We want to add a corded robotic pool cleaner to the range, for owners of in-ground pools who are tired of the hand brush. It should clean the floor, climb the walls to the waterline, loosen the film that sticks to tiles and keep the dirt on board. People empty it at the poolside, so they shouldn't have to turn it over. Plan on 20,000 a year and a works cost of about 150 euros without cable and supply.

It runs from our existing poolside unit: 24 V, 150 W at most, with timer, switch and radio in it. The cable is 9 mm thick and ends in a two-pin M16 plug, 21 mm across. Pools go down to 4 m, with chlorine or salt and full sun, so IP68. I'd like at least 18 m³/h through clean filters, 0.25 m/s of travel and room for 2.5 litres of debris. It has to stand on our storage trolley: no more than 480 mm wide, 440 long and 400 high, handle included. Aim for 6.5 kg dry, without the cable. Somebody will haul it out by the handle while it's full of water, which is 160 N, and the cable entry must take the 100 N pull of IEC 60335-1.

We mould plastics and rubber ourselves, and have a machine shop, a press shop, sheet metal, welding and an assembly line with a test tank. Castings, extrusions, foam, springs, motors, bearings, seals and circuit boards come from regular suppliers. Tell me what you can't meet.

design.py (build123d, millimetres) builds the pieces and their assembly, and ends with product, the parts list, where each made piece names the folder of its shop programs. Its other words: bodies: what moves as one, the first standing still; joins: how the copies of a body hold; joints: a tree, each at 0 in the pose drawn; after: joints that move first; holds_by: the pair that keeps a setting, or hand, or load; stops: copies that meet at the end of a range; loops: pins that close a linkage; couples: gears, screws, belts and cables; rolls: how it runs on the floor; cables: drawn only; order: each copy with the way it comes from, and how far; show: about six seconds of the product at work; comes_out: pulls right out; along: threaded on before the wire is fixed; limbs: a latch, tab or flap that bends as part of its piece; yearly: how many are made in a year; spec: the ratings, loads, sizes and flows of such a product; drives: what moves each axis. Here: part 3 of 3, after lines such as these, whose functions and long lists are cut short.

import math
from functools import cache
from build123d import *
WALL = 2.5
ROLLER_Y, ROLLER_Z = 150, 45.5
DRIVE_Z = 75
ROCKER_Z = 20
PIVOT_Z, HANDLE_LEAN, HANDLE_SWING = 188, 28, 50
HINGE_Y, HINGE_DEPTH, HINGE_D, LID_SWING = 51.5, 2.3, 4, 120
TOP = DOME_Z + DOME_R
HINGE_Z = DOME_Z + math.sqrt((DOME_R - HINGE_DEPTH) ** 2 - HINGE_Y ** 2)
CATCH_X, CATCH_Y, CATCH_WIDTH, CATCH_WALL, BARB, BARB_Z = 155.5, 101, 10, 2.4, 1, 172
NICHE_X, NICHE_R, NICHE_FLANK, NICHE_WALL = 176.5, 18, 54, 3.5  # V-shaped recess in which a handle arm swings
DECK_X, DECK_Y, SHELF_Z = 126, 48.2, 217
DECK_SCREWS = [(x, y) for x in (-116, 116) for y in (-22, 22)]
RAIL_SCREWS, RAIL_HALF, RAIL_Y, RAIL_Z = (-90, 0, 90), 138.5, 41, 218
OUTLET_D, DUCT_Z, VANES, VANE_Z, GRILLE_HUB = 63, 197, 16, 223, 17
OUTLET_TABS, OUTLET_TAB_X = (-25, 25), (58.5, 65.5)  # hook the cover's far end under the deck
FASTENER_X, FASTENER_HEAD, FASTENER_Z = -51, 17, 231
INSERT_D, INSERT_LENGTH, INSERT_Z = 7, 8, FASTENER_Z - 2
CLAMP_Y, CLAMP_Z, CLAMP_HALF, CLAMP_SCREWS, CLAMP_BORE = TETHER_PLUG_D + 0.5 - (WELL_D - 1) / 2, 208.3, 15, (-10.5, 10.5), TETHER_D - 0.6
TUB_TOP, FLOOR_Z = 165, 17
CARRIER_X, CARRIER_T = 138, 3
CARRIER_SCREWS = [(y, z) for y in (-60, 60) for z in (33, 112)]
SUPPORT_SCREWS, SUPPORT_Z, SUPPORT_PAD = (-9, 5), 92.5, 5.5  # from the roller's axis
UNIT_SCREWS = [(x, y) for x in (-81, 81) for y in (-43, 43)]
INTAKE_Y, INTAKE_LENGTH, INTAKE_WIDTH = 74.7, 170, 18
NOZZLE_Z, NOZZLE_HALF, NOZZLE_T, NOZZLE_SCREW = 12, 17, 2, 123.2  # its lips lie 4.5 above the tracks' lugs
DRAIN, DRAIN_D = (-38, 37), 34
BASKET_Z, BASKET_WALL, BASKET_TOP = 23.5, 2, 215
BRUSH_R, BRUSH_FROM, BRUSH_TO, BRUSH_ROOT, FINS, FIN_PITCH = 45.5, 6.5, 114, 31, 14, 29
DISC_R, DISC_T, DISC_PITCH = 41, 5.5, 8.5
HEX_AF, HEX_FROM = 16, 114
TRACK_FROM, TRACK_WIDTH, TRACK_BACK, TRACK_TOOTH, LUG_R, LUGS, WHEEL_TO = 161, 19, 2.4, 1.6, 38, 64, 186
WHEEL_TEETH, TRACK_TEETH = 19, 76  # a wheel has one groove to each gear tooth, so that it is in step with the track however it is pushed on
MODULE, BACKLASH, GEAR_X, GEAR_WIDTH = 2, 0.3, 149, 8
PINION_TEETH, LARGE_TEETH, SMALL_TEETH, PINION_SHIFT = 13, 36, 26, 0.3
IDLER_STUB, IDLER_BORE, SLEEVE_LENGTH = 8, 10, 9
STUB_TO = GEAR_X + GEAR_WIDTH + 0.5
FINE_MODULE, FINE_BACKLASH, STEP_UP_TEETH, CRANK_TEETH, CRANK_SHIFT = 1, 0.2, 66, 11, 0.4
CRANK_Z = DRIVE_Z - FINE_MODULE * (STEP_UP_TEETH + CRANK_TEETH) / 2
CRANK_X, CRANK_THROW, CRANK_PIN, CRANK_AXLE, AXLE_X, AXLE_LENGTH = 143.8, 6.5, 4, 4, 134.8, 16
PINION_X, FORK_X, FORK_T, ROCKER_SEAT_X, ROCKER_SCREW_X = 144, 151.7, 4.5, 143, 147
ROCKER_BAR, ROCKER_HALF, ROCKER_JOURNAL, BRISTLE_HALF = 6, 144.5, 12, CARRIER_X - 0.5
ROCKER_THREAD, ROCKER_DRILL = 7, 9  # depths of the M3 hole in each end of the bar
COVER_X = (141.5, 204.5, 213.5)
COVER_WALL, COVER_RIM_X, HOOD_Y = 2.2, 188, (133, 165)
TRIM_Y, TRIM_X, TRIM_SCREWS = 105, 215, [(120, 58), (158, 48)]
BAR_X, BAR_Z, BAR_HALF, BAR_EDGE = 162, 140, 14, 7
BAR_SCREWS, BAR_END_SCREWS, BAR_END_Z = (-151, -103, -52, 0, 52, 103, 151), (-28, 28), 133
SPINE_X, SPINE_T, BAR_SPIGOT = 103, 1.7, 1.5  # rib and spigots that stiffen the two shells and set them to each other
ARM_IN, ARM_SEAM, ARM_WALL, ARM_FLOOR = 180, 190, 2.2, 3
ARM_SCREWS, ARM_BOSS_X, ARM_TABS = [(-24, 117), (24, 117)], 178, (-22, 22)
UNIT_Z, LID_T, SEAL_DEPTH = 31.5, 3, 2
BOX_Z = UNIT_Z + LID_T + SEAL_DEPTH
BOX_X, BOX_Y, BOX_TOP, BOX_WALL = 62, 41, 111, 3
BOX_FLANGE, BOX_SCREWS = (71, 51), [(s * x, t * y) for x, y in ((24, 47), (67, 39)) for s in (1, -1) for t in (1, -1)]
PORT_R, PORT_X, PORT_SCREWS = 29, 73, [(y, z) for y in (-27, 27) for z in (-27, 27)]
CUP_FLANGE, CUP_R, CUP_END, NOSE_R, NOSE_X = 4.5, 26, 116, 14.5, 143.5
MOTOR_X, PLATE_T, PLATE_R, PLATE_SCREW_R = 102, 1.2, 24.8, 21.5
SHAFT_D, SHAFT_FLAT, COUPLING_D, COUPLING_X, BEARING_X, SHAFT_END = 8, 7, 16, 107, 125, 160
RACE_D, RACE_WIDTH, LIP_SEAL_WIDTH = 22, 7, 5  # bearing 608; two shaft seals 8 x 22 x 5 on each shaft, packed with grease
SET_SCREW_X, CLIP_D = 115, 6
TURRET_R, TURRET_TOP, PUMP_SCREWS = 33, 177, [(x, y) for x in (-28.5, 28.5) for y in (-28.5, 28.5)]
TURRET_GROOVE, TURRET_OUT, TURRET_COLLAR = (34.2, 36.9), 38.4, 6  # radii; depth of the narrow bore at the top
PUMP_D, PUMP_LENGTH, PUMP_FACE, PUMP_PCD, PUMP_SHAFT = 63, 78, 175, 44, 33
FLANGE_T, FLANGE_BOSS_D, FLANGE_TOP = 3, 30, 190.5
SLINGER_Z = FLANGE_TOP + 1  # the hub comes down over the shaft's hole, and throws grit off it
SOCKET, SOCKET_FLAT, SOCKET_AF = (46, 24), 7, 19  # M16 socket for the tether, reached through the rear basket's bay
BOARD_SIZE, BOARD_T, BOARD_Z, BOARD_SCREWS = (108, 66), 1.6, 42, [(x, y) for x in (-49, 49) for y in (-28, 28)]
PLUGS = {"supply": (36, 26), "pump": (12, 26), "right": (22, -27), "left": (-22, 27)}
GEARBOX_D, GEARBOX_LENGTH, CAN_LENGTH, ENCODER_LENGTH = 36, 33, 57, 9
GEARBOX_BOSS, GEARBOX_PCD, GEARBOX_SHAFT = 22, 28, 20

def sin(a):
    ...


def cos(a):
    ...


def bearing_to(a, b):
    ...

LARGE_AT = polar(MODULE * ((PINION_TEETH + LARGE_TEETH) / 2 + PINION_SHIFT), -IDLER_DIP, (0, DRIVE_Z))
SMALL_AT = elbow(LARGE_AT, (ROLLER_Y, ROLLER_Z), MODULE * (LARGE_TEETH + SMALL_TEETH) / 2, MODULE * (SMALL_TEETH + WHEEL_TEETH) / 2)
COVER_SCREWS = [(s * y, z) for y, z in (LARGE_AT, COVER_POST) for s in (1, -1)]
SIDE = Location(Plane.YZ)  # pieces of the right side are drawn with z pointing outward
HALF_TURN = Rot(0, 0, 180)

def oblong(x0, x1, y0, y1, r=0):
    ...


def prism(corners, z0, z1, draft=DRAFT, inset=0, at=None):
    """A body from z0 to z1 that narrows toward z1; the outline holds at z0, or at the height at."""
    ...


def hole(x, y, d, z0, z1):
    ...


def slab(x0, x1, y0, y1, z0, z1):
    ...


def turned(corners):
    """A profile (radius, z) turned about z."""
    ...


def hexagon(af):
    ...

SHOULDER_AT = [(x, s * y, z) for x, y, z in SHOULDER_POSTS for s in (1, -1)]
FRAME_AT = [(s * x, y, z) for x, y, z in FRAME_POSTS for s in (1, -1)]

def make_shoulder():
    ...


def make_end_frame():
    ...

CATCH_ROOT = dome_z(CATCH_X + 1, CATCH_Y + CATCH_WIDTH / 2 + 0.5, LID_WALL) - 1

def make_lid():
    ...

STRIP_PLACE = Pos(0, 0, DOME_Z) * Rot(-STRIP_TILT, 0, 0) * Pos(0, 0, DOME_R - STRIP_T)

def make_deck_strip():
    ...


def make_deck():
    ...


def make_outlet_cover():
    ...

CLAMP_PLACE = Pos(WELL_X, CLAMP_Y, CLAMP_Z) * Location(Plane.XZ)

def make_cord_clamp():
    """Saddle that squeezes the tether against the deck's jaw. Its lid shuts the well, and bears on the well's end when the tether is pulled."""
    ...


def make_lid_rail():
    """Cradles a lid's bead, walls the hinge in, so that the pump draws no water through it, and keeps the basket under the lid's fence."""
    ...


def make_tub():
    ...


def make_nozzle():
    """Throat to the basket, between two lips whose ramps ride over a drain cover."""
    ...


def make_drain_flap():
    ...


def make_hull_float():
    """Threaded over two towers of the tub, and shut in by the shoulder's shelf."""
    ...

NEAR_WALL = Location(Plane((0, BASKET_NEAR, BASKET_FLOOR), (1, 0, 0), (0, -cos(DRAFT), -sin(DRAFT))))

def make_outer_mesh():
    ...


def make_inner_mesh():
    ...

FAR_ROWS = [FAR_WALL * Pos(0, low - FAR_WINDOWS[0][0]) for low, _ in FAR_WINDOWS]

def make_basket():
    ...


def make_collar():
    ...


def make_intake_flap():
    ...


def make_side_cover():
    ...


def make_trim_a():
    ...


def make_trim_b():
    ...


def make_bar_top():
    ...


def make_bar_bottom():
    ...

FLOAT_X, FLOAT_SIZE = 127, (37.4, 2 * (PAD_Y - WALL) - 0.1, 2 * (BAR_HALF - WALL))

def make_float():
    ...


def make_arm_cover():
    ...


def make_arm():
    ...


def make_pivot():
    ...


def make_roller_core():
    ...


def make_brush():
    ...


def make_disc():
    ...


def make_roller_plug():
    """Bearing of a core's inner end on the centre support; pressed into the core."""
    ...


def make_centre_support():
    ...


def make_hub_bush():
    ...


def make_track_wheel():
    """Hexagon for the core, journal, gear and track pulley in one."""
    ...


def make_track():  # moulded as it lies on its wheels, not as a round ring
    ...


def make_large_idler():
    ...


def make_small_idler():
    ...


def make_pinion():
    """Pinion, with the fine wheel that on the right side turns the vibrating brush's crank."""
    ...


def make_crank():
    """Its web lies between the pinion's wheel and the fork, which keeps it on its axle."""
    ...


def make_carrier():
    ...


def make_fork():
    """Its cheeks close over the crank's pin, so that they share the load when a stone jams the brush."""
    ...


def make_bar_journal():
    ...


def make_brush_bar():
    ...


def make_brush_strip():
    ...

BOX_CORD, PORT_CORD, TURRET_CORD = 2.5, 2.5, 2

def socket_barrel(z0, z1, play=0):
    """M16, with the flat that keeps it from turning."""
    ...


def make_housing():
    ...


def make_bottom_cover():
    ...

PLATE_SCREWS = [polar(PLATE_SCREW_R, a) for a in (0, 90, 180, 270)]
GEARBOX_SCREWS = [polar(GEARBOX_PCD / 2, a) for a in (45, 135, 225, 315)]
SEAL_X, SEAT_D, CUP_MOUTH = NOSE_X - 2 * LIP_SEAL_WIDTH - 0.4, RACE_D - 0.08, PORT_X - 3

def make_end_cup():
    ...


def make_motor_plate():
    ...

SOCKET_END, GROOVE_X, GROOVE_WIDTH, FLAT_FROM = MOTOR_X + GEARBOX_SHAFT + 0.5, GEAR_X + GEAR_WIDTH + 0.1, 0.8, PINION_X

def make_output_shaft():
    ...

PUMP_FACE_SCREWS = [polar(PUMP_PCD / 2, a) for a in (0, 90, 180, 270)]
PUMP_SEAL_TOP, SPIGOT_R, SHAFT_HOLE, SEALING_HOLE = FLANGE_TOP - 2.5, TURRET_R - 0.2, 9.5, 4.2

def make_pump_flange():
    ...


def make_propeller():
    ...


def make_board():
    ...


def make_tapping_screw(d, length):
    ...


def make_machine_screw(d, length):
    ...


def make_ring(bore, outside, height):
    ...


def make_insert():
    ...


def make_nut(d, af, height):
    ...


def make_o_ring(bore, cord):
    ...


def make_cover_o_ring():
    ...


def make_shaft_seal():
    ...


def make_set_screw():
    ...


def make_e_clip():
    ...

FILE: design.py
def make_gearbox():
    with BuildPart() as box:
        add(turned([(0, -GEARBOX_LENGTH), (GEARBOX_D / 2, -GEARBOX_LENGTH), (GEARBOX_D / 2, 0, 0.4), (GEARBOX_BOSS / 2, 0), (GEARBOX_BOSS / 2, 2.5), (0, 2.5)]))
        with BuildSketch(Plane.XY.offset(-8), Plane.XY.offset(2 - GEARBOX_LENGTH)):  # joints of cover, ring gear and flange
            Circle(GEARBOX_D / 2)
            Circle(GEARBOX_D / 2 - 0.4, mode=Mode.SUBTRACT)
        extrude(amount=0.5, mode=Mode.SUBTRACT)
        add([hole(x, y, 3, 0, -7) for x, y in GEARBOX_SCREWS] + [hole(0, 0, SHAFT_D + 0.2, 3, -7)], mode=Mode.SUBTRACT)
    return box.part


PLUG_REACH, PLUG_Z, PLUG_TURN = GEARBOX_D / 2 + 2, -GEARBOX_LENGTH - CAN_LENGTH - ENCODER_LENGTH / 2, 45


def make_drive_motor():
    end = -GEARBOX_LENGTH - CAN_LENGTH
    with BuildPart() as motor:
        add(turned([(0, end - ENCODER_LENGTH), (16, end - ENCODER_LENGTH, 1), (16, end), (17.9, end, 1), (17.9, -GEARBOX_LENGTH), (0, -GEARBOX_LENGTH)]))
        add(Rot(0, 0, PLUG_TURN) * slab(-7.5, 7.5, 12, PLUG_REACH, PLUG_Z - 2.5, PLUG_Z + 2.5))  # six-way plug
    return motor.part


def motor_shaft(length, flat, inside):
    with BuildPart() as shaft:
        add(turned([(0, -inside), (SHAFT_D / 2, -inside), (SHAFT_D / 2, length - 0.4), (SHAFT_D / 2 - 0.4, length), (0, length)]))
        add(slab(SHAFT_FLAT - SHAFT_D / 2, 9, -9, 9, length - flat, length), mode=Mode.SUBTRACT)
    return shaft.part


def make_gearbox_shaft():
    return motor_shaft(GEARBOX_SHAFT, 15, 7)


PUMP_TERMINALS = [(x, 25, -PUMP_LENGTH - 6) for x in (-9, 9)]


def make_pump_motor():
    r = PUMP_D / 2
    with BuildPart() as motor:
        add(turned([(0, -PUMP_LENGTH), (r - 0.3, -PUMP_LENGTH, 2), (r - 0.3, 14 - PUMP_LENGTH), (r, 14 - PUMP_LENGTH), (r, -9), (r - 0.3, -9), (r - 0.3, 0, 0.6), (RACE_D / 2 - 0.05, 0), (RACE_D / 2 - 0.05, 2), (0, 2)]))
        add([slab(x - 2.4, x + 2.4, y - 0.4, y + 0.4, z, 1 - PUMP_LENGTH) for x, y, z in PUMP_TERMINALS])
        add([hole(x, y, 4, 0, -8) for x, y in PUMP_FACE_SCREWS] + [hole(0, 0, SHAFT_D + 0.2, 3, -20)], mode=Mode.SUBTRACT)
    return motor.part


def make_pump_shaft():
    with BuildPart() as shaft:
        add(motor_shaft(PUMP_SHAFT, PUMP_FACE + PUMP_SHAFT - SLINGER_Z + 1, 20))
        add(hole(0, 0, 4, PUMP_SHAFT, PUMP_SHAFT - 11), mode=Mode.SUBTRACT)
    return shaft.part


SOCKET_BACK, SOCKET_SEAT = -13, -BOX_WALL - 1


def make_socket():
    with BuildPart() as socket:
        add(turned([(0, SOCKET_BACK), (6, SOCKET_BACK), (6.5, SOCKET_SEAT), (7, SOCKET_SEAT), (7, 0), (8, 0), (8, 16, 0.6), (6.5, 16), (6.5, 7), (0, 7)]))
        add([prism(hexagon(SOCKET_AF), SOCKET_SEAT, SOCKET_SEAT - WALL, 0), socket_barrel(SOCKET_SEAT, 0)])
        add(slab(SOCKET_FLAT, 9, -9, 9, 0, 17), mode=Mode.SUBTRACT)
        add([hole(x, 0, 1.6, 6, 14) for x in (-2.5, 2.5)] + [slab(-1, 1, 5, 7, 7, 15)])  # pins and key
    return socket.part


def make_dowel(d, length):
    with BuildPart() as pin:
        Cylinder(d / 2, length, align=(Align.CENTER, Align.CENTER, Align.MIN))
        chamfer(pin.edges().filter_by(GeomType.CIRCLE), 0.3)
    return pin.part


def make_cover_screw():
    with BuildPart() as screw:
        add(turned([(0, -10), (2.4, -10), (3, -9.4), (3, 0), (FASTENER_HEAD / 2, 0), (FASTENER_HEAD / 2, TOP - FASTENER_Z - 0.2, 0.5), (0, TOP - FASTENER_Z - 0.2)]))
        add(prism(oblong(-1, 1, -6, 6, 0.9), 1.2, 4, 0), mode=Mode.SUBTRACT)
    return screw.part


# ---------------------------------------------------------------- places

TURNS = (Pos(), HALF_TURN)  # right and left side, or rear and front end
SIDES = [turn * SIDE for turn in TURNS]
DOWN = Rot(180, 0, 0)
HANDLE = Pos(0, 0, PIVOT_Z) * Rot(-HANDLE_LEAN, 0, 0)
ARMS = [HANDLE * side for side in SIDES]
DRIVES = [side * Pos(0, DRIVE_Z) for side in SIDES]
SHAFTS = [drive * Rot(0, 0, 90) for drive in DRIVES]
MOTORS = [drive * Pos(0, 0, MOTOR_X) * Rot(0, 0, 90) for drive in DRIVES]
ROCKER = SIDE * Pos(0, ROCKER_Z)
CRANK = SIDE * Pos(0, CRANK_Z) * Rot(0, 0, 90)


def train(end):
    """Places of the large idler, the small idler, the track wheel and the brush toward one end, teeth in mesh."""
    at, teeth, phase, places = (0, DRIVE_Z), PINION_TEETH, 90, []
    for (y, z), count in ((LARGE_AT, LARGE_TEETH), (SMALL_AT, SMALL_TEETH), ((ROLLER_Y, ROLLER_Z), WHEEL_TEETH)):
        line = bearing_to(at, (end * y, z))
        at, teeth, phase = (end * y, z), count, line + 180 + (180 - (phase - line) * teeth) / count
        places.append(Pos(*at, GEAR_X) * Rot(0, 0, phase))
    wheel, brush = min(((a, a + 60 * k) for a in (phase + 360 * j / WHEEL_TEETH for j in range(WHEEL_TEETH)) for k in range(6)), key=lambda a: abs(math.remainder(a[1] + 90, 360 / FINS)))
    return places[:2] + [Pos(*at) * Rot(0, 0, a) for a in (wheel, brush)]


LARGE_IDLERS, SMALL_IDLERS, WHEELS, ROLLERS = zip(*[[side * place for place in train(end)] for side in SIDES for end in (1, -1)])

if __name__ == "__main__":
    small_screw, screw, long_screw, wheel_screw = (make_tapping_screw(*size) for size in ((2.9, 9.5), (3.5, 13), (3.5, 16), (4.2, 16)))
    shoulder, end_frame, lid, lid_rail, deck_strip = make_shoulder(), make_end_frame(), make_lid(), make_lid_rail(), make_deck_strip()
    basket, collar, outer_mesh, inner_mesh, intake_flap = make_basket(), make_collar(), make_outer_mesh(), make_inner_mesh(), make_intake_flap()
    nozzle, drain_flap, side_cover, trim_a, trim_b = make_nozzle(), make_drain_flap(), make_side_cover(), make_trim_a(), make_trim_b()
    arm, arm_cover, pivot, foam = make_arm(), make_arm_cover(), make_pivot(), make_float()
    core, brush, disc, plug, support, bush = make_roller_core(), make_brush(), make_disc(), make_roller_plug(), make_centre_support(), make_hub_bush()
    carrier, wheel, track, large, small, pinion = make_carrier(), make_track_wheel(), make_track(), make_large_idler(), make_small_idler(), make_pinion()
    cup, plate, shaft, seal, set_screw, clip = make_end_cup(), make_motor_plate(), make_output_shaft(), make_shaft_seal(), make_set_screw(), make_e_clip()
    gearbox, drive_motor, gearbox_shaft = make_gearbox(), make_drive_motor(), make_gearbox_shaft()
    inner_ring, outer_ring, washer = make_ring(SHAFT_D, 12.5, RACE_WIDTH), make_ring(13, RACE_D, RACE_WIDTH), make_ring(4.3, 12, 1)
    cup_ring, hull_float, sleeve = make_o_ring(2 * PORT_R, PORT_CORD), make_hull_float(), make_ring(IDLER_STUB, IDLER_BORE, SLEEVE_LENGTH)
    m3, long_m3, m4 = (make_machine_screw(*size) for size in ((3, 6), (3, 8), (4, 12)))
    assembly = Compound(children=[
        Pos() * make_tub(),  # Tub-1
        *[t * shoulder for t in TURNS],  # Shoulder
        *[t * end_frame for t in TURNS],  # End frame
        *[t * Pos(x, y, z - WALL) * DOWN * screw for t in TURNS for x, y, z in SHOULDER_AT],  # Shoulder screw
        *[t * Pos(x, y, z - WALL) * DOWN * screw for t in TURNS for x, y, z in FRAME_AT],  # Frame screw
        Pos() * make_deck(),  # Deck-1
        *[Pos(x, y, SHELF_Z - WALL) * DOWN * screw for x, y in DECK_SCREWS],  # Deck screw
        STRIP_PLACE * deck_strip,  # Rear strip-1
        HALF_TURN * STRIP_PLACE * deck_strip,  # Front strip-1
        Pos() * make_outlet_cover(),  # Outlet cover-1
        Pos(FASTENER_X, 0, FASTENER_Z) * make_cover_screw(),  # Outlet screw-1
        Pos(FASTENER_X, 0, INSERT_Z) * make_insert(),  # Outlet insert-1
        CLAMP_PLACE * make_cord_clamp(),  # Cord clamp-1
        *[CLAMP_PLACE * Pos(x, 0, -WALL - 0.2) * DOWN * screw for x in CLAMP_SCREWS],  # Clamp screw
        *[t * lid for t in TURNS],  # Lid
        *[t * lid_rail for t in TURNS],  # Lid rail
        *[t * Pos(x, RAIL_Y, RAIL_Z - WALL) * DOWN * small_screw for t in TURNS for x in RAIL_SCREWS],  # Rail screw
        *[t * basket for t in TURNS],  # Basket
        *[t * collar for t in TURNS],  # Basket collar
        *[t * row * outer_mesh for t in TURNS for row in FAR_ROWS],  # Outer mesh
        *[t * NEAR_WALL * inner_mesh for t in TURNS],  # Inner mesh
        *[t * NEAR_WALL * intake_flap for t in TURNS],  # Intake flap
        *[t * nozzle for t in TURNS],  # Nozzle

        *[t * Pos(x, INTAKE_Y, FLOOR_Z - NOZZLE_T) * DOWN * small_screw for t in TURNS for x in (-NOZZLE_SCREW, NOZZLE_SCREW)],  # Nozzle screw
        *[t * Pos(*DRAIN, FLOOR_Z) * drain_flap for t in TURNS],  # Drain flap
        *[t * hull_float for t in TURNS],  # Hull float
        *[s * side_cover for s in SIDES],  # Side cover
        *[s * Pos(y, z, STUB_TO + WALL) * screw for s in SIDES for y, z in COVER_SCREWS],  # Side screw
        *[s * trim_a for s in SIDES],  # Trim A
        *[s * trim_b for s in SIDES],  # Trim B
        *[s * Pos(e * y, z, COVER_X[1] - COVER_WALL) * DOWN * small_screw for s in SIDES for e in (1, -1) for y, z in TRIM_SCREWS],  # Trim screw
        HANDLE * make_bar_top(),  # Bar top-1
        HANDLE * make_bar_bottom(),  # Bar bottom-1
        *[HANDLE * Pos(x, 0, BAR_Z - BAR_SPIGOT - WALL) * DOWN * small_screw for x in BAR_SCREWS],  # Bar screw
        *[HANDLE * Pos(x, 0, BAR_Z) * foam for x in (FLOAT_X, -FLOAT_X)],  # Float
        *[a * arm for a in ARMS],  # Arm
        *[a * Pos(y, BAR_END_Z, BAR_X + ARM_FLOOR) * screw for a in ARMS for y in BAR_END_SCREWS],  # Arm screw
        *[a * arm_cover for a in ARMS],  # Arm cover
        *[a * Pos(y, z, ARM_BOSS_X + WALL) * screw for a in ARMS for y, z in ARM_SCREWS],  # Arm cover screw
        *[a * pivot for a in ARMS],  # Pivot
        *[a * Pos(0, 0, ARM_IN + ARM_FLOOR + WALL) * screw for a in ARMS],  # Pivot screw
        *[s * Pos(ROLLER_Y, ROLLER_Z) * support for s in SIDES],  # Centre support
        *[t * Pos(0, ROLLER_Y + y, SUPPORT_Z + SUPPORT_PAD) * long_screw for t in TURNS for y in SUPPORT_SCREWS],  # Support screw
        *[r * core for r in ROLLERS],  # Roller core
        *[r * plug for r in ROLLERS],  # Roller plug
        *[r * brush for r in ROLLERS],  # Brush
        *[r * Pos(0, 0, k * DISC_PITCH) * disc for r in ROLLERS for k in (0, 1)],  # Disc
        *[w * wheel for w in WHEELS],  # Track wheel
        *[w * Pos(0, 0, HEX_FROM + WALL) * wheel_screw for w in WHEELS],  # Wheel screw
        *[s * Pos(0, ROLLER_Z, TRACK_FROM) * track for s in SIDES],  # Track
        *[s * carrier for s in SIDES],  # Gear carrier
        *[s * Pos(y, z, CARRIER_X + CARRIER_T) * screw for s in SIDES for y, z in CARRIER_SCREWS],  # Carrier screw
        *[s * Pos(y, ROLLER_Z) * bush for s in SIDES for y in (ROLLER_Y, -ROLLER_Y)],  # Hub bush
        *[s * Pos(e * y, z, STUB_TO - SLEEVE_LENGTH) * sleeve for s in SIDES for y, z in (LARGE_AT, SMALL_AT) for e in (1, -1)],  # Idler sleeve
        *[g * large for g in LARGE_IDLERS],  # Large idler
        *[g * small for g in SMALL_IDLERS],  # Small idler
        *[s * Pos(e * SMALL_AT[0], SMALL_AT[1], STUB_TO) * washer for s in SIDES for e in (1, -1)],  # Idler washer
        *[s * Pos(e * SMALL_AT[0], SMALL_AT[1], STUB_TO + 1) * screw for s in SIDES for e in (1, -1)],  # Idler screw
        *[d * pinion for d in SHAFTS],  # Pinion
        *[d * Pos(0, 0, GROOVE_X + 0.05) * clip for d in SHAFTS],  # Pinion clip
        CRANK * Pos(0, 0, AXLE_X) * make_dowel(CRANK_AXLE, AXLE_LENGTH),  # Crank axle-1
        CRANK * make_crank(),  # Crank-1
        ROCKER * make_brush_bar(),  # Brush bar-1
        ROCKER * make_brush_strip(),  # Brush strip-1
        ROCKER * make_fork(),  # Fork-1
        HALF_TURN * ROCKER * make_bar_journal(),  # Bar journal-1
        *[t * ROCKER * Pos(0, 0, ROCKER_SCREW_X) * long_m3 for t in TURNS],  # Rocker screw
        Pos() * make_housing(),  # Motor housing-1
        Pos() * make_bottom_cover(),  # Bottom cover-1
        Pos(0, 0, BOX_Z - SEAL_DEPTH / 2) * make_cover_o_ring(),  # Cover O-ring-1
        *[Pos(x, y, UNIT_Z) * DOWN * long_screw for x, y in BOX_SCREWS],  # Bottom screw
        *[Pos(x, y, UNIT_Z + LID_T) * screw for x, y in UNIT_SCREWS],  # Unit screw
        Pos(0, 0, BOARD_Z) * make_board(),  # Control board-1
        *[Pos(x, y, BOARD_Z + BOARD_T) * small_screw for x, y in BOARD_SCREWS],  # Board screw
        Pos(*SOCKET, BOX_TOP) * make_socket(),  # Tether socket-1
        Pos(*SOCKET, BOX_TOP + SOCKET_SEAT) * make_ring(16, SOCKET_AF + 1, 1),  # Socket seal-1
        Pos(*SOCKET, BOX_TOP) * make_nut(16, SOCKET_AF, 4),  # Socket nut-1
        *[d * cup for d in DRIVES],  # End cup
        *[d * Pos(0, 0, PORT_X + SEAL_DEPTH / 2) * cup_ring for d in DRIVES],  # Cup O-ring
        *[d * Pos(y, z, PORT_X + CUP_FLANGE) * long_screw for d in DRIVES for y, z in PORT_SCREWS],  # Cup screw
        *[d * Pos(0, 0, BEARING_X) * outer_ring for d in DRIVES],  # Bearing outer ring
        *[d * Pos(0, 0, BEARING_X) * inner_ring for d in DRIVES],  # Bearing inner ring
        *[place * Pos(0, 0, k * LIP_SEAL_WIDTH) * seal for place in [d * Pos(0, 0, SEAL_X) for d in DRIVES] + [Pos(0, 0, PUMP_SEAL_TOP - 2 * LIP_SEAL_WIDTH)] for k in (0, 1)],  # Shaft seal
        *[m * gearbox for m in MOTORS],  # Gearbox
        *[m * drive_motor for m in MOTORS],  # Drive motor
        *[m * gearbox_shaft for m in MOTORS],  # Gearbox shaft
        *[m * plate for m in MOTORS],  # Motor plate
        *[m * Pos(x, y, PLATE_T) * m3 for m in MOTORS for x, y in GEARBOX_SCREWS],  # Gearbox screw
        *[m * Pos(x, y) * DOWN * small_screw for m in MOTORS for x, y in PLATE_SCREWS],  # Plate screw
        *[d * shaft for d in SHAFTS],  # Output shaft
        *[d * Pos(COUPLING_D / 2, 0, SET_SCREW_X) * Rot(0, 90, 0) * set_screw for d in SHAFTS],  # Set screw
        Pos() * make_pump_flange(),  # Pump flange-1
        Pos(0, 0, TURRET_TOP - 0.4 * TURRET_CORD) * make_o_ring(2 * TURRET_GROOVE[0], TURRET_CORD),  # Flange O-ring-1
        *[Pos(x, y, TURRET_TOP + FLANGE_T) * screw for x, y in PUMP_SCREWS],  # Flange screw
        Pos(0, 0, PUMP_FACE) * make_pump_motor(),  # Pump motor-1
        Pos(0, 0, PUMP_FACE) * make_pump_shaft(),  # Pump shaft-1
        *[Pos(x, y, TURRET_TOP + FLANGE_T) * m4 for x, y in PUMP_FACE_SCREWS],  # Sealing screw
        Pos() * make_propeller(),  # Propeller-1
        Pos(0, 0, PUMP_FACE + PUMP_SHAFT + 3) * m4,  # Propeller screw-1
    ])

# ---------------------------------------------------------------- product

BLUE, BLACK, GREY, WHITE = "#71808c plastic", "#1e1e1f plastic", "#7c7c7c plastic", "#e6e4dc plastic"
CORNERS = ("right rear", "right front", "left front", "left rear")
GEAR_MOTOR = "planetary gear motor 36 mm, two stages 27:1, 24 V, 1 A, 110 rpm, 1.2 N m, Hall encoder"
PUMP_MOTOR = "brushed DC motor 63 mm, 24 V, 3.6 A, 2800 rpm, 0.22 N m, ball bearings, stainless shaft"
SOCKET_NAME = "panel socket M16, rear mount, 2 pins, 10 A, IP68, potted, with gasket and two wires of 1.25 mm2"
UP, BELOW, ALONG_X = [0, 0, 1], [0, 0, -1], [1, 0, 0]
HANDLE_UP, HANDLE_DOWN = ([0, s * sin(HANDLE_LEAN), s * cos(HANDLE_LEAN)] for s in (1, -1))
OUT = ([1, 0, 0], [-1, 0, 0])
ENDS = ((1, "rear", 1), (2, "front", -1))
CATCH_BEND = 3.5
SLACK_R, SLACK_Z = 12, 72


def made(material, finish, *names, **more):
    return {n: {"folder": n.lower().replace(" ", "_"), "material": material, "finish": finish, **more} for n in names}


def bought(what, *names, finish="stainless steel", **more):
    return {n: {"bought": what, "finish": finish, **more} for n in names}


def thread(male, d, pitch, x, y, z0, z1):
    return {"male": male, "d": d, "pitch": pitch, "from": [x, y, z0], "to": [x, y, z1]}


def some(name, count, batch=0):
    """Names of count copies, from the given batch of that many."""
    return [f"{name}-{batch * count + k + 1}" for k in range(count)]


def put(copies, way=None, travel=30, **more):
    return {"put": [copies] if isinstance(copies, str) else copies, **({"from": way, "travel": travel} if way else {}), **more}


def group(name, *steps):
    return {"group": name, "steps": list(steps)}


def hinge(name, at, axis=ALONG_X, **more):
    return {"name": name, "type": "hinge", "on": "frame", "moves": name, "at": list(at), "axis": axis, **more}


def lid_freed(end):
    """The handle leans away from that lid, and its catches give."""
    return {**({"handle": 2 * HANDLE_LEAN} if end == "rear" else {}), f"{end} catch 1": CATCH_BEND, f"{end} catch 2": CATCH_BEND}


def drive_steps(k):
    n, out, back = k + 1, OUT[k], OUT[1 - k]
    return [group(f"gear motor {n}", put([f"Gearbox-{n}", f"Drive motor-{n}", f"Gearbox shaft-{n}"]), put(f"Motor plate-{n}", out), put(some("Gearbox screw", 4, k), out), put(f"Output shaft-{n}", out), put(f"Set screw-{n}", UP, 10)),
            group(f"drive {n}", put(f"End cup-{n}"), put([f"Bearing outer ring-{n}", f"Bearing inner ring-{n}"], back, 70), put(f"@gear motor {n}", back, 100), put(some("Plate screw", 4, k), back, 110),
                  *[put(seal, out) for seal in some("Shaft seal", 2, k)], put(f"Cup O-ring-{n}", back, 80))]


def roller_steps(k):
    out, back = OUT[k // 2], OUT[1 - k // 2]
    return group(f"roller {k + 1}", put(f"Roller core-{k + 1}"), put(f"Roller plug-{k + 1}", back, 20), put(f"Brush-{k + 1}", out, 130), *[put(d, out, 25) for d in some("Disc", 2, k)])


def side_steps(k):
    """The rollers are screwed to their wheels through the carrier, and the side goes on as one."""
    n, out, back = k + 1, OUT[k], OUT[1 - k]
    side = group(f"side {n}", put(f"Gear carrier-{n}"), put(some("Hub bush", 2, k), out), put(some("Idler sleeve", 4, k) + ["Crank axle-1"] * (k == 0), out, 45),
                 put(some("Small idler", 2, k), out, 45), put(some("Idler washer", 2, k), out), put(some("Idler screw", 2, k), out), put(some("Track wheel", 2, k), out, 90),
                 *[step for j in (2 * k + 1, 2 * k + 2) for step in (put(f"@roller {j}", back, 40), put(f"Wheel screw-{j}", out, 90))])
    brush = [put("Crank-1", out, 45), put("Fork-1", out, 50), put("@vibrating brush", back, 290)] if k == 0 else [put("Bar journal-1", out, 50)]
    return [side, put(f"@side {n}", out, 220), put(some("Carrier screw", 4, k), out, 60), put(f"Pinion-{n}", out, 45), put(f"Pinion clip-{n}", BELOW, 9), *brush, put(f"Rocker screw-{n}", out, 45),
            put(some("Large idler", 2, k), out, 45), put(f"Track-{n}", in_place="wound"),  # stretched over its wheels
            group(f"side cover {n}", put(f"Side cover-{n}"), put([f"Trim A-{n}", f"Trim B-{n}"], out), put(some("Trim screw", 4, k), back)),
            put(f"@side cover {n}", out, 80), put(some("Side screw", 4, k), out, 80)]


def on_board(plug, height, along=0):
    return ["frame", [PLUGS[plug][0] + along, PLUGS[plug][1], BOARD_Z + BOARD_T + height], BELOW]


def slack(x, y, way, drift):
    """One spare turn in a wire, so that the bottom cover comes down with its plugs in."""
    return [["frame", [x + way * SLACK_R * (1 - cos(a)), y + drift * a / 360, SLACK_Z - SLACK_R * sin(a)], [way * sin(a), 0, -cos(a)]] for a in range(0, 361, 90)]


def motor_leads(side, s):
    """Two wires for the motor, and four cores for its encoder."""
    start = lambda pin: list((MOTORS[s < 0] * Rot(0, 0, PLUG_TURN) * Pos(pin * 0.8, PLUG_REACH, PLUG_Z)).position)
    return [{"d": d, "finish": colour, "through": [["frame", start(pin), [0, -s, -1]], *slack(PLUGS[side][0] + 6 * s, -s * y, s, -6 * s)[1:-1], on_board(side, 7, pin)]}
            for d, colour, pin, y in ((1.5, "red plastic", -6.25, 21), (1.5, "black plastic", -3.75, 23), (3, "grey plastic", 2.5, 26))]


product = {
    "name": "Robotic pool cleaner",
    "yearly": 20000,
    "pieces": {
        **made("ASA", BLACK, "Tub", "Deck", "Outlet cover", "Side cover", "Arm cover"),
        **made("ASA", BLUE, "Shoulder", "End frame", "Trim A", "Trim B", "Bar top", "Bar bottom", "Arm"),
        **made("ASA", GREY, "Lid rail"),
        **made("PC", "#a2a2a2 plastic", "Rear strip", folder="deck_strip"),
        **made("PC", "#0e0e0e plastic", "Front strip", folder="deck_strip"),
        **made("PC", "#3c3c3c clear", "Lid"),
        **made("PP", "#727272 plastic", "Basket", "Basket collar", "Nozzle", "Roller core"),
        **made("fabric", "#535455 fabric", "Outer mesh", "Inner mesh"),  # woven polyester
        **made("silicone", "grey rubber", "Intake flap", "Drain flap"),
        **made("foam", "white foam", "Float", "Hull float"),  # closed-cell PP
        **made("TPE", "#636363 plastic", "Brush"),
        **made("TPU", GREY, "Disc", "Track"),
        **made("TPE", GREY, "Brush strip"),
        **made("acetal (POM)", GREY, "Track wheel", "Roller plug", "Pivot"),
        **made("HDPE", GREY, "Hub bush", "Fork", "Bar journal"),
        **made("acetal (POM)", WHITE, "Large idler", "Small idler", "Crank"),
        **made("PBT-GF30", "#cfc9b4 plastic", "Pinion"),
        **made("PP-GF30", "#5c5c5e plastic", "Gear carrier"),
        **made("PP-GF30", BLACK, "Centre support", "Propeller", "Cord clamp"),
        **made("PP-GF30", "#3a3d42 plastic", "Motor housing", "Bottom cover", "End cup"),
        **made("stainless steel 316", "stainless steel", "Brush bar", threads=[thread(False, 3, 0.5, 0, 0, s * ROCKER_HALF, s * (ROCKER_HALF - ROCKER_THREAD)) for s in (1, -1)]),
        **made("stainless steel 316", "dark grey stainless steel", "Pump flange"),
        **made("stainless steel 316", "stainless steel", "Output shaft", threads=[{"male": False, "d": 4, "pitch": 0.7, "from": [COUPLING_D / 2, 0, SET_SCREW_X], "to": [SHAFT_D / 2, 0, SET_SCREW_X]}]),
        **made("galvanised steel DX51D", "zinc steel", "Motor plate"),
        **made("FR4", "green", "Control board"),
        **bought("TAPPING 2.9x9.5", "Rail screw", "Nozzle screw", "Trim screw", "Bar screw", "Board screw", "Plate screw"),
        **bought("TAPPING 3.5x13", "Shoulder screw", "Frame screw", "Deck screw", "Side screw", "Arm screw", "Arm cover screw", "Carrier screw", "Idler screw", "Unit screw", "Flange screw", "Pivot screw", "Clamp screw"),
        **bought("TAPPING 3.5x16", "Support screw", "Bottom screw", "Cup screw"),
        **bought("TAPPING 4.2x16", "Wheel screw"),
        # The machine screws and the set screw carry a locking patch
        **bought("ISO7045 M3x6", "Gearbox screw"),
        **bought("ISO7045 M3x8", "Rocker screw"),
        **bought("ISO7045 M4x12", "Propeller screw"),
        **bought("sealing pan head screw M4 x 12, A4, with an O-ring under its head", "Sealing screw", material="stainless steel 316", grams=2.2, threads=[thread(True, 4, 0.7, 0, 0, 0, -12)]),
        **bought("slotted nylon screw M6 x 10, head 17", "Outlet screw", finish=BLACK, material="PA6", grams=1, threads=[thread(True, 6, 1, 0, 0, 0, -10)]),
        **bought("knurled mould-in insert M6 x 8, A4", "Outlet insert", material="stainless steel 316", grams=0.7, threads=[thread(False, 6, 1, 0, 0, 0, -INSERT_LENGTH)]),
        **bought("ISO4026 M4x5", "Set screw"),
        **bought("DIN6799 6", "Pinion clip"),
        **bought("large washer ISO7093 M4, 12 x 1, A4", "Idler washer", material="stainless steel 316", grams=0.8),
        **bought("spacer sleeve 10 x 8 x 9, A4, polished", "Idler sleeve", material="stainless steel 316", grams=2),
        **bought("ISO2338 4x16", "Crank axle"),
        **bought("BEARING 608", "Bearing outer ring", "Bearing inner ring", finish="steel"),
        **bought("rotary shaft seal 8 x 22 x 5, rubber-covered, FKM, 316 garter spring, 0.5 bar", "Shaft seal", finish="black rubber", material="rubber FKM", grams=3.6),
        **bought("ORING 58x2.5", "Cup O-ring", finish="black rubber", material="rubber EPDM"),
        **bought("O-ring 67 x 2, EPDM", "Flange O-ring", finish="black rubber", material="rubber EPDM", grams=0.8),  # stretched 2 % on its groove's inner wall
        **bought("O-ring 124 x 2.5, EPDM", "Cover O-ring", finish="black rubber", material="rubber EPDM", grams=2.3),
        **bought(GEAR_MOTOR, "Gearbox", finish="steel", material="steel and zinc", grams=155, threads=[thread(False, 3, 0.5, x, y, 0, -7) for x, y in GEARBOX_SCREWS]),
        **bought(GEAR_MOTOR, "Drive motor", finish="grey zinc steel", material="zinc steel", grams=227),
        **bought(GEAR_MOTOR, "Gearbox shaft", finish="steel", material="steel C45", grams=11),
        **bought(PUMP_MOTOR, "Pump motor", finish="grey zinc steel", material="zinc steel", grams=950, threads=[thread(False, 4, 0.7, x, y, 0, -8) for x, y in PUMP_FACE_SCREWS]),
        **bought(PUMP_MOTOR, "Pump shaft", material="stainless steel 316", grams=19, threads=[thread(False, 4, 0.7, 0, 0, PUMP_SHAFT, PUMP_SHAFT - 11)]),
        **bought(SOCKET_NAME, "Socket seal", finish="black rubber", material="rubber EPDM", grams=0.1),
        **bought(SOCKET_NAME, "Tether socket", finish="#0e0e0e plastic", material="PA6", grams=9, threads=[thread(True, 16, 1, 0, 0, -BOX_WALL, 15)]),
        **bought("panel nut M16 x 1, nylon", "Socket nut", finish=BLACK, material="PA6", grams=0.6, threads=[thread(False, 16, 1, 0, 0, 0, 4)]),
    },
    "bodies": {
        "frame": ["Tub-1"],
        **{f"{side} drive": [f"{n}-{k + 1}" for n in ("Gearbox shaft", "Output shaft", "Set screw", "Bearing inner ring", "Pinion", "Pinion clip")] for k, side in enumerate(("right", "left"))},
        **{f"{c} {size} idler": [f"{size.title()} idler-{k + 1}"] for k, c in enumerate(CORNERS) for size in ("large", "small")},
        **{f"{c} roller": [f"{n}-{k + 1}" for n in ("Roller core", "Roller plug", "Brush", "Track wheel", "Wheel screw")] + some("Disc", 2, k) for k, c in enumerate(CORNERS)},
        "propeller": ["Pump shaft-1", "Propeller-1", "Propeller screw-1"],
        "brush crank": ["Crank-1"],
        "vibrating brush": ["Brush bar-1", "Brush strip-1", "Fork-1", "Bar journal-1", *some("Rocker screw", 2)],
        "handle": ["Bar top-1", "Bar bottom-1", *some("Bar screw", len(BAR_SCREWS)), *some("Arm screw", 4), *some("Arm cover screw", 4), *[c for n in ("Float", "Arm", "Arm cover", "Pivot", "Pivot screw") for c in some(n, 2)]],
        **{f"{end} lid": [f"Lid-{k + 1}"] for k, end in enumerate(("rear", "front"))},
        **{f"{end} basket": [f"{n}-{k + 1}" for n in ("Basket", "Basket collar", "Inner mesh", "Intake flap")] + some("Outer mesh", 2, k) for k, end in enumerate(("rear", "front"))},
    },
    "joins": [
        ["Rear strip-1", "Deck-1", "glue"], ["Front strip-1", "Deck-1", "glue"], ["Crank axle-1", "Gear carrier-1", "press"],
        *[[f"Shaft seal-{k + 1}", seat, "press"] for k, seat in enumerate(["End cup-1"] * 2 + ["End cup-2"] * 2 + ["Pump flange-1"] * 2)],
        *[[f"Roller plug-{n}", f"Roller core-{n}", "press"] for n in (1, 2, 3, 4)],
        ["Deck-1", "Outlet insert-1", "overmould"],  # the insert's knurl is not drawn
        *[[f"{a}-{n}", f"{b}-{n}", how] for n in (1, 2) for a, b, how in (
            ("Basket collar", "Basket", "weld"), ("Basket", "Inner mesh", "overmould"), ("Intake flap", "Basket", "snap"),  # an ultrasonic weld, whose ridge is not drawn
            ("Bearing outer ring", "End cup", "press"), ("Bearing inner ring", "Output shaft", "press"))],
        *[[f"Basket-{k // 2 + 1}", f"Outer mesh-{k + 1}", "overmould"] for k in range(4)],
        *[[f"Drain flap-{n}", "Tub-1", "snap"] for n in (1, 2)],
        *[[f"Disc-{k + 1}", f"Roller core-{k // 2 + 1}", "press"] for k in range(8)],  # stretched over the core and its keys
    ],
    "joints": [
        hinge("right drive", (BEARING_X, 0, DRIVE_Z)), hinge("left drive", (-BEARING_X, 0, DRIVE_Z)), hinge("propeller", (0, 0, PUMP_FACE), UP),
        *[hinge(f"{c} {size} idler", place.position) for size, places in (("large", LARGE_IDLERS), ("small", SMALL_IDLERS)) for c, place in zip(CORNERS, places)],
        *[hinge(f"{c} roller", (place * Pos(0, 0, CARRIER_X)).position) for c, place in zip(CORNERS, WHEELS)],
        hinge("brush crank", (CRANK_X + 3, 0, CRANK_Z)), hinge("vibrating brush", (CARRIER_X, 0, ROCKER_Z)),
        hinge("handle", (NICHE_X, 0, PIVOT_Z), range=[HANDLE_LEAN - HANDLE_SWING, HANDLE_LEAN + HANDLE_SWING], holds_by="posed"),
        *[hinge(f"{end} lid", (0, s * HINGE_Y, HINGE_Z), [s, 0, 0], range=[0, LID_SWING], holds_by=[f"Lid-{n}", f"End frame-{n}"], after=lid_freed(end)) for n, end, s in ENDS],
        *[{"name": f"{end} basket", "type": "slide", "on": "frame", "moves": f"{end} basket", "at": [0, s * INTAKE_Y, BASKET_Z], "axis": UP, "range": [0, TOP], "comes_out": True, "holds_by": "hand",
           "after": {**lid_freed(end), f"{end} lid": LID_SWING}} for n, end, s in ENDS],
    ],
    "limbs": [{"name": f"{end} catch {k}", "of": f"Lid-{n}", "box": [[side * (CATCH_X - 1) - 2.5, CATCH_Y - 5.5, BARB_Z - 6], [side * (CATCH_X - 1) + 2.5, CATCH_Y + 5.5, CATCH_ROOT]],
               "at": [s * side * (CATCH_X - 1), s * CATCH_Y, CATCH_ROOT], "axis": [0, s * side, 0], "range": [0, CATCH_BEND]} for n, end, s in ENDS for k, side in ((1, 1), (2, -1))],
    "stops": [
        *[{"joint": "handle", "at": HANDLE_LEAN + s * HANDLE_SWING, "between": ["Arm-1", "Shoulder-1"]} for s in (1, -1)],
        *[{"joint": f"{end} lid", "at": LID_SWING, "between": [f"Lid-{n}", "Deck-1"]} for n, end, s in ENDS],
        *[{"joint": f"{end} basket", "at": 0, "between": [f"Basket-{n}", f"Nozzle-{n}"]} for n, end, s in ENDS],
    ],
    "couples": [
        *[{"follows": f"{c} large idler", "drive": f"{c.split()[0]} drive", "ratio": -PINION_TEETH / LARGE_TEETH, "between": [f"Large idler-{k + 1}", f"Pinion-{k // 2 + 1}"]} for k, c in enumerate(CORNERS)],
        *[{"follows": f"{c} small idler", "drive": f"{c} large idler", "ratio": -LARGE_TEETH / SMALL_TEETH, "between": [f"Small idler-{k + 1}", f"Large idler-{k + 1}"]} for k, c in enumerate(CORNERS)],
        *[{"follows": f"{c} roller", "drive": f"{c} small idler", "ratio": -SMALL_TEETH / WHEEL_TEETH, "between": [f"Track wheel-{k + 1}", f"Small idler-{k + 1}"]} for k, c in enumerate(CORNERS)],
        *[{"follows": f"{CORNERS[2 * k + 1]} roller", "drive": f"{CORNERS[2 * k]} roller", "between": some("Track wheel", 2, k)[::-1], "belt": f"Track-{k + 1}"} for k in (0, 1)],
        {"follows": "brush crank", "drive": "right drive", "ratio": -STEP_UP_TEETH / CRANK_TEETH, "between": ["Crank-1", "Pinion-1"]},
    ],
    "loops": [{"between": ["vibrating brush", "brush crank"], "type": "slot", "at": [FORK_X + FORK_T / 2, 0, CRANK_Z + CRANK_THROW], "axis": ALONG_X, "along": UP}],
    "rolls": {"along": [0, -1, 0], "wheels": [[f"{c} roller", f"Brush-{k + 1}"] for k, c in enumerate(CORNERS[:2])], "driven_by": "right rear roller"},  # all four brushes roll, the left pair by its own motor
    "drives": [
        *[{"joint": f"{side} drive", "by": [f"Gearbox-{k + 1}", f"Gearbox shaft-{k + 1}"], "rated": 1.2, "peak": 2.2, "speed": 660} for k, side in enumerate(("right", "left"))],
        {"joint": "propeller", "by": ["Pump motor-1", "Pump shaft-1"], "rated": 0.22, "peak": 0.4, "speed": 16800},
    ],
    # Supply: 24 V, 6.2 A from the poolside unit, which holds switch, timer and overload cut-out -> tether -> cord clamp -> socket -> two wires of 1.25 mm2 -> J1 (JST VH), fuse F1
    # The floating tether with its plug and swivel, and the poolside unit, are separate from the robot
    # 3.3 V, 50 mA from U1 on the board: controller U2, inertial sensor U3, both Hall encoders
    # Pump motor, 3.6 A, started softly: MOSFET Q1 with shunt R12 and its amplifier U6 -> J2 -> two wires of 0.75 mm2
    # Right and left gear motor, 1 A (1.8 A limit): H-bridges U4 and U5 -> J3 and J4, pins 1 and 2 -> two wires of 0.33 mm2 (JST XH); pins 3 to 6 -> four cores to the encoder
    # The controller shares the 6.2 A out by the pump's shunt and PWM. Running: 3.6 + 2 x 1 A. While a drive starts, reverses or is slowed (Hall count), the pump is held to 2.5 A: 2.5 + 2 x 1.8 A.
    # The pump's peak, 6.5 A in its winding, is let through only as it starts, with the drives off and at 60 % duty or less: 3.9 A from the supply
    "cables": [
        *[{"d": 2.4, "finish": colour, "through": [["frame", [SOCKET[0], SOCKET[1] + 2.5 * s, BOX_TOP + SOCKET_BACK], BELOW], *slack(SOCKET[0] - 1, 25 + 3 * s, -1, 3), on_board("supply", 12, 2 * s)]} for s, colour in ((-1, "red plastic"), (1, "black plastic"))],
        *[{"d": 2, "finish": colour, "through": [["frame", [x, y, PUMP_FACE + z], BELOW], *slack(7, y + 2 - 3 * s, -1, 3), on_board("pump", 10, 2 * s)]}
          for (x, y, z), s, colour in zip(PUMP_TERMINALS, (-1, 1), ("black plastic", "red plastic"))],
        *motor_leads("right", 1), *motor_leads("left", -1),
    ],
    "order": [
        *drive_steps(0), *drive_steps(1),
        group("pump", put("Pump flange-1"), put("Shaft seal-6", BELOW), put("Shaft seal-5", BELOW), put(["Pump motor-1", "Pump shaft-1"], BELOW, 45), put(some("Sealing screw", 4), UP)),
        group("base", put("Bottom cover-1"), put("Control board-1", UP), put(some("Board screw", 4), UP), put("Cover O-ring-1", UP)),
        group("motor unit", put("Motor housing-1"), put(["Tether socket-1", "Socket seal-1"], BELOW, 100), put("Socket nut-1", UP), put("Flange O-ring-1", UP), put("@pump", UP, 100), put(some("Flange screw", 4), UP),
              *[step for k in (0, 1) for step in (put(f"@drive {k + 1}", OUT[k], 80), put(some("Cup screw", 4, k), OUT[k], 80))],
              put("@base", BELOW), put(some("Bottom screw", 8), BELOW)),
        # The meshes and the outlet insert lie in their moulds, and are never fitted by hand
        *[group(f"basket {n}", put(f"Basket-{n}"), put(some("Outer mesh", 2, n - 1), [0, 2 * n - 3, 0], 3), put(f"Inner mesh-{n}", [0, 3 - 2 * n, 0], 3), put(f"Intake flap-{n}", path=[[0, 4.5 * (3 - 2 * n), 0.3], [0, 0, 170]]), put(f"Basket collar-{n}", UP, 70)) for n in (1, 2)],
        group("bar", put("Bar bottom-1"), put(some("Float", 2), HANDLE_UP), put("Bar top-1", HANDLE_UP), put(some("Bar screw", len(BAR_SCREWS)), HANDLE_DOWN),
              *[step for k in (0, 1) for step in (put(f"Arm-{k + 1}", OUT[k]), put(some("Arm screw", 2, k), OUT[k]))]),
        group("top", put("Deck-1"), put(["Rear strip-1", "Front strip-1"], UP), put("Outlet insert-1", UP),
              put("Cord clamp-1", [0, -1, 0], 60), put(some("Clamp screw", 2), [0, 1, 0], 60),  # round the tether, whose plug is screwed on through the rear bay once the top is down
              put(some("Lid", 2), BELOW, 80), put(some("Shoulder", 2), BELOW, 90), put(some("Deck screw", 4), BELOW, 80), put(some("Lid rail", 2), BELOW, 90), put(some("Rail screw", 6), BELOW, 90),
              put("@bar", HANDLE_UP, 90), *[step for k in (0, 1) for step in (put(f"Pivot-{k + 1}", OUT[1 - k], 15), put(f"Arm cover-{k + 1}", OUT[k], 50), put([f"Pivot screw-{k + 1}", *some("Arm cover screw", 2, k)], OUT[k], 40))]),
        *[roller_steps(k) for k in range(4)],
        group("vibrating brush", put("Brush bar-1"), put("Brush strip-1", OUT[0], 290)),
        put("Tub-1"), put(some("Drain flap", 2), BELOW), put(some("Nozzle", 2), BELOW), put(some("Nozzle screw", 4), BELOW),
        put(some("Centre support", 2), BELOW, 90), put(some("Support screw", 4), UP, 70), put("@motor unit", UP, 150), put(some("Unit screw", 4), UP, 190),
        put(some("Hull float", 2), UP, 110),
        put(some("End frame", 2), UP, 70), put(some("Frame screw", 8), BELOW, 60), put("@basket 1", UP, 190), put("@basket 2", UP, 190),
        put("@top", UP, 90), put(some("Shoulder screw", 8), BELOW, 70), put("Propeller-1", UP, 50), put("Propeller screw-1", UP, 40),
        put("Outlet cover-1", turn={"at": [OUTLET_TAB_X[1] - 1.7, 0, TOP - 1.5], "axis": [0, 1, 0], "angle": 12}, path=[[-3, 0, 0.7], [0, 0, 30]]), put("Outlet screw-1", UP),
        *side_steps(0), *side_steps(1),  # with the robot on its back
    ],
    "show": [
        {"move": {"right drive": -540, "left drive": -540, "propeller": 2160, "handle": HANDLE_LEAN - HANDLE_SWING}, "seconds": 2, "steady": True},
        {"move": {"right drive": 0, "left drive": 0, "propeller": 4320, "handle": HANDLE_LEAN + HANDLE_SWING}, "seconds": 2, "steady": True},
        {"move": {"handle": 0, "front catch 1": CATCH_BEND, "front catch 2": CATCH_BEND}, "seconds": 0.6},
        {"move": {"front lid": LID_SWING}, "seconds": 0.8},
        {"move": {"front basket": 170}, "seconds": 1},
    ],
    "spec": {"size": [430, 391, None], "grams": 6500, "volts": 24, "watts": 150, "ip": 68,
             "loads": [{"on": "Bar bottom-1", "newtons": 160, "way": HANDLE_UP},  # lifted out of the pool, full of water
                       {"on": "Cord clamp-1", "newtons": 100, "way": UP}],  # the cord pull of IEC 60335-1
             "flows": [{"of": "water", "bar": 0.05, "in": [0, s * INTAKE_Y, NOZZLE_Z + 3], "out": [OUTLET_D / 3, 0, TOP - 2]} for s in (1, -1)]},
}
